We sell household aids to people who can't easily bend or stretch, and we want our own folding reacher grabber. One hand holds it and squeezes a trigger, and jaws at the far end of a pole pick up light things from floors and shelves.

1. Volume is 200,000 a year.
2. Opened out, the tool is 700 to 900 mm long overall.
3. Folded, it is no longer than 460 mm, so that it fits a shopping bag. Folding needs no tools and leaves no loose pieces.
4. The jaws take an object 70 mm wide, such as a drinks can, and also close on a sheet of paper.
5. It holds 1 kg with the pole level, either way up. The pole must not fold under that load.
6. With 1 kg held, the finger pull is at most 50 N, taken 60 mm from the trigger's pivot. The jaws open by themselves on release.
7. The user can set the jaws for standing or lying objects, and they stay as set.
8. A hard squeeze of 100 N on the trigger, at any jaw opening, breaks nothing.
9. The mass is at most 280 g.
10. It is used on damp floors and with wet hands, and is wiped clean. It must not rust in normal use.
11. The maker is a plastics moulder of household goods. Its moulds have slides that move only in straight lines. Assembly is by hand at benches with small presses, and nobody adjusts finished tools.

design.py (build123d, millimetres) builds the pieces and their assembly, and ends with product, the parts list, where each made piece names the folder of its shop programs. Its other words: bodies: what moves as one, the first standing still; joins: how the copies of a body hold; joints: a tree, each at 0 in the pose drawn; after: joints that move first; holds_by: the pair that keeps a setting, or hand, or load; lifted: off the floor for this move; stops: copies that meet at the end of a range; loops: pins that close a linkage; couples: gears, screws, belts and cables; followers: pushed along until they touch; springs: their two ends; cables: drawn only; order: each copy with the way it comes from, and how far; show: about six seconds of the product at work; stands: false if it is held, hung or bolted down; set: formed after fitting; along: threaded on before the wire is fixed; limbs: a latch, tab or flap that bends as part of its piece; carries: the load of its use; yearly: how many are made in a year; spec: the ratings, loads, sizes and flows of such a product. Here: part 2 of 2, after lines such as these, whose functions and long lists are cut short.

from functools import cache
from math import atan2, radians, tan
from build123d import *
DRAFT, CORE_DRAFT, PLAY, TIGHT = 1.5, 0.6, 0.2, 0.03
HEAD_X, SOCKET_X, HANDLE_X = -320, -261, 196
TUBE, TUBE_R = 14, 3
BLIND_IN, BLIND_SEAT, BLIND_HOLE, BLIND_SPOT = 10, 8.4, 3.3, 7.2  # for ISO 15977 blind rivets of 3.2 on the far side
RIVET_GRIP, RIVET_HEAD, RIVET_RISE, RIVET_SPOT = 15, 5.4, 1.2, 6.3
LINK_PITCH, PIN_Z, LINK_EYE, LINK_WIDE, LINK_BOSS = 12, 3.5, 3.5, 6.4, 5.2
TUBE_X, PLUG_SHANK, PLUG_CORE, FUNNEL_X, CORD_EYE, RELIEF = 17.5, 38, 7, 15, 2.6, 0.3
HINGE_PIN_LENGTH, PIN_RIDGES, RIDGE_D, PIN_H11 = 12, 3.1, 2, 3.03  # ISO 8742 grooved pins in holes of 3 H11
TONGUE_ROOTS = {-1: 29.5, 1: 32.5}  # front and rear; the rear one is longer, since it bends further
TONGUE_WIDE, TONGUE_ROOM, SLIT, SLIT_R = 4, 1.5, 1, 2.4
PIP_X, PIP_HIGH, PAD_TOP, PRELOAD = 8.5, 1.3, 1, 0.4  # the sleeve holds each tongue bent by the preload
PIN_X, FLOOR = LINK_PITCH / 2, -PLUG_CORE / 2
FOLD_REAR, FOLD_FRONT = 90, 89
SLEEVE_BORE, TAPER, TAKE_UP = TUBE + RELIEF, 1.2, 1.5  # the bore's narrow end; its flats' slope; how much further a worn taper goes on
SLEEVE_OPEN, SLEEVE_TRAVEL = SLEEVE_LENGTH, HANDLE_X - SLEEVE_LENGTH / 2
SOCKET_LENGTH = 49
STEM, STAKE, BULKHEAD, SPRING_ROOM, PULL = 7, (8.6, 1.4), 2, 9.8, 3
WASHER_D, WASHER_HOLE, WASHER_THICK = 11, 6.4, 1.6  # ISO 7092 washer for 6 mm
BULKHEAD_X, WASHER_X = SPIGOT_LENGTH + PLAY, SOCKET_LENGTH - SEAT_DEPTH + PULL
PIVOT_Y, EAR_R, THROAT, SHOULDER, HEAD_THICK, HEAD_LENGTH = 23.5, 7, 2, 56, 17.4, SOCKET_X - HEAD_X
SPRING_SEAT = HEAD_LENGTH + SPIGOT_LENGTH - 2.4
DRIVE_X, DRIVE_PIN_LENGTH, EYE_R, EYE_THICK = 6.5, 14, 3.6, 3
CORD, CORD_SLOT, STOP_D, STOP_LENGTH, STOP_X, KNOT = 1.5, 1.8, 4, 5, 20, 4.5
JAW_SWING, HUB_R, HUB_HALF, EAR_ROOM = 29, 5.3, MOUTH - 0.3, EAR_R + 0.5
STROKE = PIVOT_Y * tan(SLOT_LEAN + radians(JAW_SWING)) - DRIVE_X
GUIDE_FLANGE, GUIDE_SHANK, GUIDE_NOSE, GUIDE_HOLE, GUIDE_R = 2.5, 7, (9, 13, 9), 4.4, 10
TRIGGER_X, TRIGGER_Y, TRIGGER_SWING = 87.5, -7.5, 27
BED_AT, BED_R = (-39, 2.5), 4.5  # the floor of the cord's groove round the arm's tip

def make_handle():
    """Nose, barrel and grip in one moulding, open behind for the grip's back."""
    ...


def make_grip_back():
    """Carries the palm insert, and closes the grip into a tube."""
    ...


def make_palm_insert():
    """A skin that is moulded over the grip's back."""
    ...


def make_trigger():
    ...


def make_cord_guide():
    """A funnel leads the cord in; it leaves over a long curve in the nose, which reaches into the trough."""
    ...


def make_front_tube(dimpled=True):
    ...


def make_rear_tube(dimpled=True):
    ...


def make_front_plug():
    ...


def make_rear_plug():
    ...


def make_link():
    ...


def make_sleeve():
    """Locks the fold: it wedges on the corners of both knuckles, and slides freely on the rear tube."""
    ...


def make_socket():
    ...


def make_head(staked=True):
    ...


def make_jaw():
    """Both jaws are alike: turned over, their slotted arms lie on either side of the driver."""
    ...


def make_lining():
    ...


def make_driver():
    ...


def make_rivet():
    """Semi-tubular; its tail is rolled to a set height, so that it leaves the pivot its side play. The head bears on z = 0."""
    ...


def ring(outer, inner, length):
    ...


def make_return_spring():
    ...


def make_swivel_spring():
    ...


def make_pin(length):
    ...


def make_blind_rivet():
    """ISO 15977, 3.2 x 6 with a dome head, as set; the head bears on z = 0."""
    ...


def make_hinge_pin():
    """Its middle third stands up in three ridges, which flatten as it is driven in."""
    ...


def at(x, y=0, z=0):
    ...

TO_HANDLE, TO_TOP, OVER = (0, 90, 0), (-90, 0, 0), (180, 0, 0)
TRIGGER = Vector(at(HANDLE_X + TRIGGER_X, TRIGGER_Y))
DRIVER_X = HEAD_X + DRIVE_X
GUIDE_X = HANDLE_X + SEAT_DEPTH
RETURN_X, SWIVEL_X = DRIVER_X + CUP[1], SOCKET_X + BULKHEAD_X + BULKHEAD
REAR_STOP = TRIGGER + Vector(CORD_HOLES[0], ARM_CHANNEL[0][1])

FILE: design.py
if __name__ == "__main__":
    jaw, lining, rivet, blind_rivet, hinge_pin = make_jaw(), make_lining(), make_rivet(), make_blind_rivet(), make_hinge_pin()
    cord_stop = ring(STOP_D, CORD, STOP_LENGTH)
    jaw_places = [Location(at(HEAD_X, PIVOT_Y)), Location(at(HEAD_X, -PIVOT_Y), OVER)]
    assembly = Compound(children=[
        Location(at(HANDLE_X)) * make_handle(),  # Handle-1
        Location(at(HANDLE_X)) * make_grip_back(),  # Grip back-1
        Location(at(HANDLE_X)) * make_palm_insert(),  # Palm insert-1
        Location(TRIGGER) * make_trigger(),  # Trigger-1
        Location(at(GUIDE_X), TO_HANDLE) * make_cord_guide(),  # Cord guide-1
        Location(at(TUBE_X)) * make_rear_tube(),  # Rear tube-1
        Location(at(-TUBE_X)) * make_front_tube(),  # Front tube-1
        Location(at(0)) * make_front_plug(),  # Front plug-1
        Location(at(0)) * make_rear_plug(),  # Rear plug-1
        Location(at(0, 0, PIN_Z)) * make_link(),  # Link-1
        *[Location(at(x, -HINGE_PIN_LENGTH / 2, PIN_Z), TO_TOP) * hinge_pin for x in (-PIN_X, PIN_X)],  # Hinge pin
        Location(at(0)) * make_sleeve(),  # Sleeve-1
        Location(at(SOCKET_X)) * make_socket(),  # Socket-1
        Location(at(SWIVEL_X), TO_HANDLE) * make_swivel_spring(),  # Swivel spring-1
        Location(at(SOCKET_X + WASHER_X), TO_HANDLE) * ring(WASHER_D, WASHER_HOLE, WASHER_THICK),  # Washer-1
        Location(at(HEAD_X)) * make_head(),  # Head-1
        *[place * jaw for place in jaw_places],  # Jaw
        *[place * lining for place in jaw_places],  # Lining
        Location(at(DRIVER_X)) * make_driver(),  # Driver-1
        Location(at(DRIVER_X, 0, -DRIVE_PIN_LENGTH / 2)) * make_pin(DRIVE_PIN_LENGTH),  # Cross pin-1
        Location(at(RETURN_X), TO_HANDLE) * make_return_spring(),  # Return spring-1
        Location(at(DRIVER_X + STOP_X), TO_HANDLE) * cord_stop,  # Cord stop-1
        Location(REAR_STOP, TO_TOP) * cord_stop,  # Cord stop-2
        *[Location(at(x, y, RIVET_GRIP / 2)) * rivet for x, y in ((HEAD_X, PIVOT_Y), (HEAD_X, -PIVOT_Y), (TRIGGER.X, TRIGGER.Y))],  # Rivet
        *[Location(at(x, 0, -BLIND_SEAT), OVER) * blind_rivet for x in (SOCKET_X + SOCKET_LENGTH - BLIND_IN, HANDLE_X + BLIND_IN)],  # Blind rivet
    ])

BLACK, BLUE, NYLON = "#222221 plastic", "#38b6f0 plastic", "PA6-GF30"
X, Y, Z = [1, 0, 0], [0, 1, 0], [0, 0, 1]
BACK_X, BACK_Y, BACK_Z = [-1, 0, 0], [0, -1, 0], [0, 0, -1]


def made(name, material, finish, **more):
    return {name: {"folder": name.lower().replace(" ", "_"), "material": material, "finish": finish, **more}}


def put(copy, way, travel):
    return {"put": [copy], "from": way, "travel": travel}


def tongue(name, copy, way):
    half = TONGUE_WIDE / 2 + PLAY
    tip, root = way * (PIP_X - half), way * TONGUE_ROOTS[way]
    return {"name": name, "of": copy, "at": at(root, 0, FLOOR - 1.2), "axis": [0, way, 0], "range": [0, 3.2],
            "box": [[min(tip, root), -half, -TUBE], [max(tip, root), half, FLOOR + PLAY]]}


product = {
    "name": "Folding reacher grabber",
    "yearly": 200000,
    "stands": False,
    "pieces": {
        **made("Handle", "PC-ABS", BLACK),
        **made("Grip back", "PC-ABS", BLACK),
        **made("Palm insert", "TPE", BLUE),
        **made("Trigger", NYLON, BLUE),
        **made("Cord guide", "acetal (POM)", BLACK),
        **made("Rear tube", "aluminium 6063-T6", "anodised aluminium", set=True),
        **made("Front tube", "aluminium 6063-T6", "anodised aluminium", set=True),
        **made("Front plug", NYLON, BLACK),
        **made("Rear plug", NYLON, BLACK),
        **made("Link", "zinc", "zinc"),
        **made("Sleeve", NYLON, BLACK),
        **made("Socket", "ABS", BLACK),
        **made("Head", "ABS", BLACK, set=True),
        **made("Jaw", NYLON, BLACK),
        **made("Lining", "TPE", BLUE),
        **made("Driver", "acetal (POM)", "white plastic"),
        **made("Return spring", "stainless steel 304", "stainless steel"),
        **made("Swivel spring", "stainless steel 304", "stainless steel"),
        **made("Rivet", "cold-heading steel C10C", "zinc steel", set=True),
        "Blind rivet": {"bought": "blind rivet ISO 15977 3.2 x 6", "material": "aluminium", "finish": "aluminium", "grams": 0.3, "set": True},
        "Cross pin": {"bought": "stainless parallel pin ISO 2338 3 x 14", "material": "stainless steel 304", "finish": "stainless steel", "grams": 0.8},
        "Hinge pin": {"bought": "centre-grooved pin ISO 8742 3 x 12", "material": "steel", "finish": "zinc steel", "grams": 0.7},
        "Washer": {"bought": "small washer ISO 7092 6", "material": "steel", "finish": "zinc steel", "grams": 0.8},
        "Cord stop": {"bought": "crimp stop for 1.5 mm cord", "material": "aluminium", "finish": "aluminium", "grams": 0.15},
    },
    "bodies": {
        "handle": ["Handle-1"],
        "trigger": ["Trigger-1", "Cord stop-2"],
        "sleeve": ["Sleeve-1"],
        "link": ["Link-1", "Hinge pin-1", "Hinge pin-2"],
        "front": ["Front tube-1", "Front plug-1", "Socket-1", "Blind rivet-1", "Swivel spring-1"],
        "washer": ["Washer-1"],
        "head": ["Head-1", "Rivet-1", "Rivet-2", "Return spring-1"],
        "driver": ["Driver-1", "Cross pin-1", "Cord stop-1"],
        "upper jaw": ["Jaw-1", "Lining-1"],
        "lower jaw": ["Jaw-2", "Lining-2"],
    },
    "joins": [
        ["Palm insert-1", "Grip back-1", "overmould"], ["Grip back-1", "Handle-1", "glue"],  # solvent cement in the laps and bosses
        ["Lining-1", "Jaw-1", "overmould"], ["Lining-2", "Jaw-2", "overmould"],
        ["Front tube-1", "Front plug-1", "stake"], ["Rear tube-1", "Rear plug-1", "stake"],
        ["Hinge pin-1", "Link-1", "press"], ["Hinge pin-2", "Link-1", "press"],
        ["Cross pin-1", "Driver-1", "press"], ["Cord stop-2", "Trigger-1", "press"],
        ["Blind rivet-1", "Front tube-1", "stake"], ["Blind rivet-2", "Rear tube-1", "stake"],
        ["Rivet-1", "Head-1", "stake"], ["Rivet-2", "Head-1", "stake"], ["Rivet-3", "Handle-1", "stake"],
    ],

    "joints": [
        {"name": "trigger", "type": "hinge", "on": "handle", "moves": "trigger", "at": TRIGGER, "axis": Z, "range": [0, TRIGGER_SWING]},
        {"name": "sleeve", "type": "slide", "on": "handle", "moves": "sleeve", "at": at(0), "axis": X, "range": [-TAKE_UP, SLEEVE_TRAVEL],
         "holds_by": ["detent", "Sleeve-1"]},
        {"name": "rear fold", "type": "hinge", "on": "handle", "moves": "link", "at": at(PIN_X, 0, PIN_Z), "axis": Y, "range": [0, FOLD_REAR],
         "after": {"sleeve": SLEEVE_OPEN}, "holds_by": "hand"},
        {"name": "front fold", "type": "hinge", "on": "link", "moves": "front", "at": at(-PIN_X, 0, PIN_Z), "axis": Y, "range": [0, FOLD_FRONT],
         "after": {"sleeve": SLEEVE_OPEN, "rear fold": FOLD_REAR}, "holds_by": "hand"},
        {"name": "pull", "type": "slide", "on": "front", "moves": "washer", "at": at(SOCKET_X + WASHER_X), "axis": BACK_X, "range": [0, PULL]},
        {"name": "swivel", "type": "hinge", "on": "washer", "moves": "head", "at": at(SOCKET_X), "axis": X, "after": {"pull": PULL},
         "holds_by": ["Head-1", "Socket-1"], "lifted": True},
        {"name": "driver", "type": "slide", "on": "head", "moves": "driver", "at": at(DRIVER_X), "axis": X, "range": [0, STROKE]},
        {"name": "upper jaw", "type": "hinge", "on": "head", "moves": "upper jaw", "at": at(HEAD_X, PIVOT_Y), "axis": Z, "range": [0, JAW_SWING]},
        {"name": "lower jaw", "type": "hinge", "on": "head", "moves": "lower jaw", "at": at(HEAD_X, -PIVOT_Y), "axis": BACK_Z, "range": [0, JAW_SWING]},
    ],
    "loops": [{"between": [body, "driver"], "type": "slot", "at": at(DRIVER_X), "axis": Z, "along": Vector(DRIVE_X, -y).normalized()}
              for body, y in (("upper jaw", PIVOT_Y), ("lower jaw", -PIVOT_Y))],
    "couples": [{"follows": "driver", "drive": "trigger", "ratio": STROKE / TRIGGER_SWING, "cable": True}],
    "limbs": [tongue("detent", "Rear plug-1", 1), tongue("front tongue", "Front plug-1", -1)],
    "followers": [{"joint": name, "between": [name, "Sleeve-1"], "toward": -1} for name in ("detent", "front tongue")],
    "stops": [
        {"joint": "trigger", "at": 0, "between": ["Trigger-1", "Handle-1"]},
        # A hard squeeze takes the trigger on toward the grip, its last stop, as the cord stretches and the jaws flex
        {"joint": "trigger", "at": TRIGGER_SWING, "between": ["Lining-1", "Lining-2"]},
        {"joint": "upper jaw", "at": 0, "between": ["Jaw-1", "Head-1"]},
        {"joint": "lower jaw", "at": 0, "between": ["Jaw-2", "Head-1"]},
        # The taper itself is the stop: at the middle click when new and true to size, here when worn
        {"joint": "sleeve", "at": -TAKE_UP, "between": ["Sleeve-1", "Front plug-1"]},
        {"joint": "sleeve", "at": SLEEVE_TRAVEL, "between": ["Sleeve-1", "Handle-1"]},
        {"joint": "rear fold", "at": 0, "between": ["Link-1", "Rear plug-1"]},
        {"joint": "rear fold", "at": FOLD_REAR, "between": ["Link-1", "Rear plug-1"]},
        {"joint": "front fold", "at": 0, "between": ["Link-1", "Front plug-1"]},
        {"joint": "front fold", "at": FOLD_FRONT, "between": ["Head-1", "Handle-1"]},
        {"joint": "pull", "at": 0, "between": ["Head-1", "Socket-1"]},
        {"joint": "pull", "at": PULL, "between": ["Washer-1", "Socket-1"]},
    ],
    "springs": [
        {"copy": "Return spring-1", "from": ["driver", at(RETURN_X)], "to": ["head", at(HEAD_X + SPRING_SEAT)]},
        {"copy": "Swivel spring-1", "from": ["front", at(SWIVEL_X)], "to": ["washer", at(SOCKET_X + WASHER_X)]},
    ],
    # Pre-stretched polyester braid on a UHMWPE core, 1.2 kN. Each stop is crimped to length and backed by a figure-of-eight knot, which holds 600 N
    "cables": [{"d": CORD, "finish": "white plastic", "through": [
        ["driver", at(DRIVER_X + STOP_X - KNOT), X],
        ["head", at(SOCKET_X + WASHER_X + PULL), X],
        ["front", at(-PIN_X - LINK_EYE), X],
        ["link", at(0), X],
        ["handle", at(PIN_X + LINK_EYE), X],
        ["handle", at(GUIDE_X, (CORD - GUIDE_HOLE) / 2), X],
        ["handle", at(GUIDE_X + GUIDE_NOSE[2], -GUIDE_HOLE / 2 - 2.3), [2, -1, 0]],
        ["trigger", TRIGGER + Vector(BED_AT) - Vector(0, BED_R + CORD / 2), X],
        ["trigger", REAR_STOP, Y],
        ["trigger", REAR_STOP + Vector(0, STOP_LENGTH + KNOT), Y],
    ]}],
    "order": [
        {"group": "upper jaw", "steps": [{"put": ["Jaw-1"]}, put("Lining-1", BACK_Y, 20)]},
        {"group": "lower jaw", "steps": [{"put": ["Jaw-2"]}, put("Lining-2", Y, 20)]},
        {"group": "claw", "steps": [
            {"put": ["Driver-1"]}, put("Cord stop-1", Z, 10), put("Return spring-1", X, 20),
            put("@upper jaw", BACK_X, 30), put("@lower jaw", BACK_X, 30), put("Cross pin-1", Z, 20)]},
        # The bare head's stem is heat-staked over a core pin, which keeps its bore open. The cord goes in only once it is cold and the pin is drawn
        {"group": "swivel", "steps": [{"put": ["Head-1"]}, put("Socket-1", X, 40), put("Swivel spring-1", X, 40), put("Washer-1", X, 30)]},
        {"group": "head", "steps": [{"put": ["@swivel"]}, put("@claw", BACK_X, 90), {"put": ["Rivet-1", "Rivet-2"], "from": Z, "travel": 25}]},
        {"group": "hinge", "steps": [
            {"put": ["Link-1"]}, put("Rear plug-1", X, 20), put("Hinge pin-2", Y, 20), put("Front plug-1", BACK_X, 20), put("Hinge pin-1", Y, 20)]},
        {"group": "back", "steps": [{"put": ["Grip back-1"]}, put("Palm insert-1", X, 40)]},
        {"group": "handle", "steps": [{"put": ["Handle-1"]}, put("@back", X, 90)]},
        {"group": "trigger", "steps": [{"put": ["Trigger-1"]}, put("Cord stop-2", Y, 10)]},
        {"put": ["@head"]}, put("Front tube-1", X, 30), put("Blind rivet-1", BACK_Z, 10),
        put("@hinge", X, 45), put("Rear tube-1", X, 45), put("Sleeve-1", X, 250),
        put("Cord guide-1", X, 10), put("@handle", X, 35), put("Blind rivet-2", BACK_Z, 10),
        put("@trigger", BACK_Y, 30), put("Rivet-3", Z, 25),
    ],
    "show": [
        {"move": {"trigger": TRIGGER_SWING}, "seconds": 0.8}, {"move": {"trigger": 0}, "seconds": 0.5},
        {"move": {"pull": PULL}, "seconds": 0.15}, {"move": {"swivel": 90}, "seconds": 0.5}, {"move": {"pull": 0}, "seconds": 0.15},
        {"move": {"trigger": TRIGGER_SWING}, "seconds": 0.5}, {"move": {"trigger": 0}, "seconds": 0.4},
        {"move": {"pull": PULL}, "seconds": 0.15}, {"move": {"swivel": 0}, "seconds": 0.4}, {"move": {"pull": 0}, "seconds": 0.15},
        {"move": {"sleeve": SLEEVE_OPEN}, "seconds": 0.3}, {"move": {"rear fold": FOLD_REAR, "front fold": FOLD_FRONT}, "seconds": 1.1},
        {"move": {"rear fold": 0, "front fold": 0}, "seconds": 0.9}, {"move": {"sleeve": 0}, "seconds": 0.3},
    ],
    "carries": [{"on": ["Lining-1", "Lining-2"], "newtons": 10, "way": BACK_Y}],  # 1 kg, held out level
    "spec": {
        "size": [810, None, None],
        "loads": [{"joint": "trigger", "newtons": 100},  # a hard squeeze
                  {"on": "Lining-1", "newtons": 10, "way": Z}],  # 1 kg with the tool rolled over, the way it folds
        "work": [{"drive": "trigger", "by": "hand", "out": "upper jaw", "travel": JAW_SWING, "newtons": 550}],
    },
}
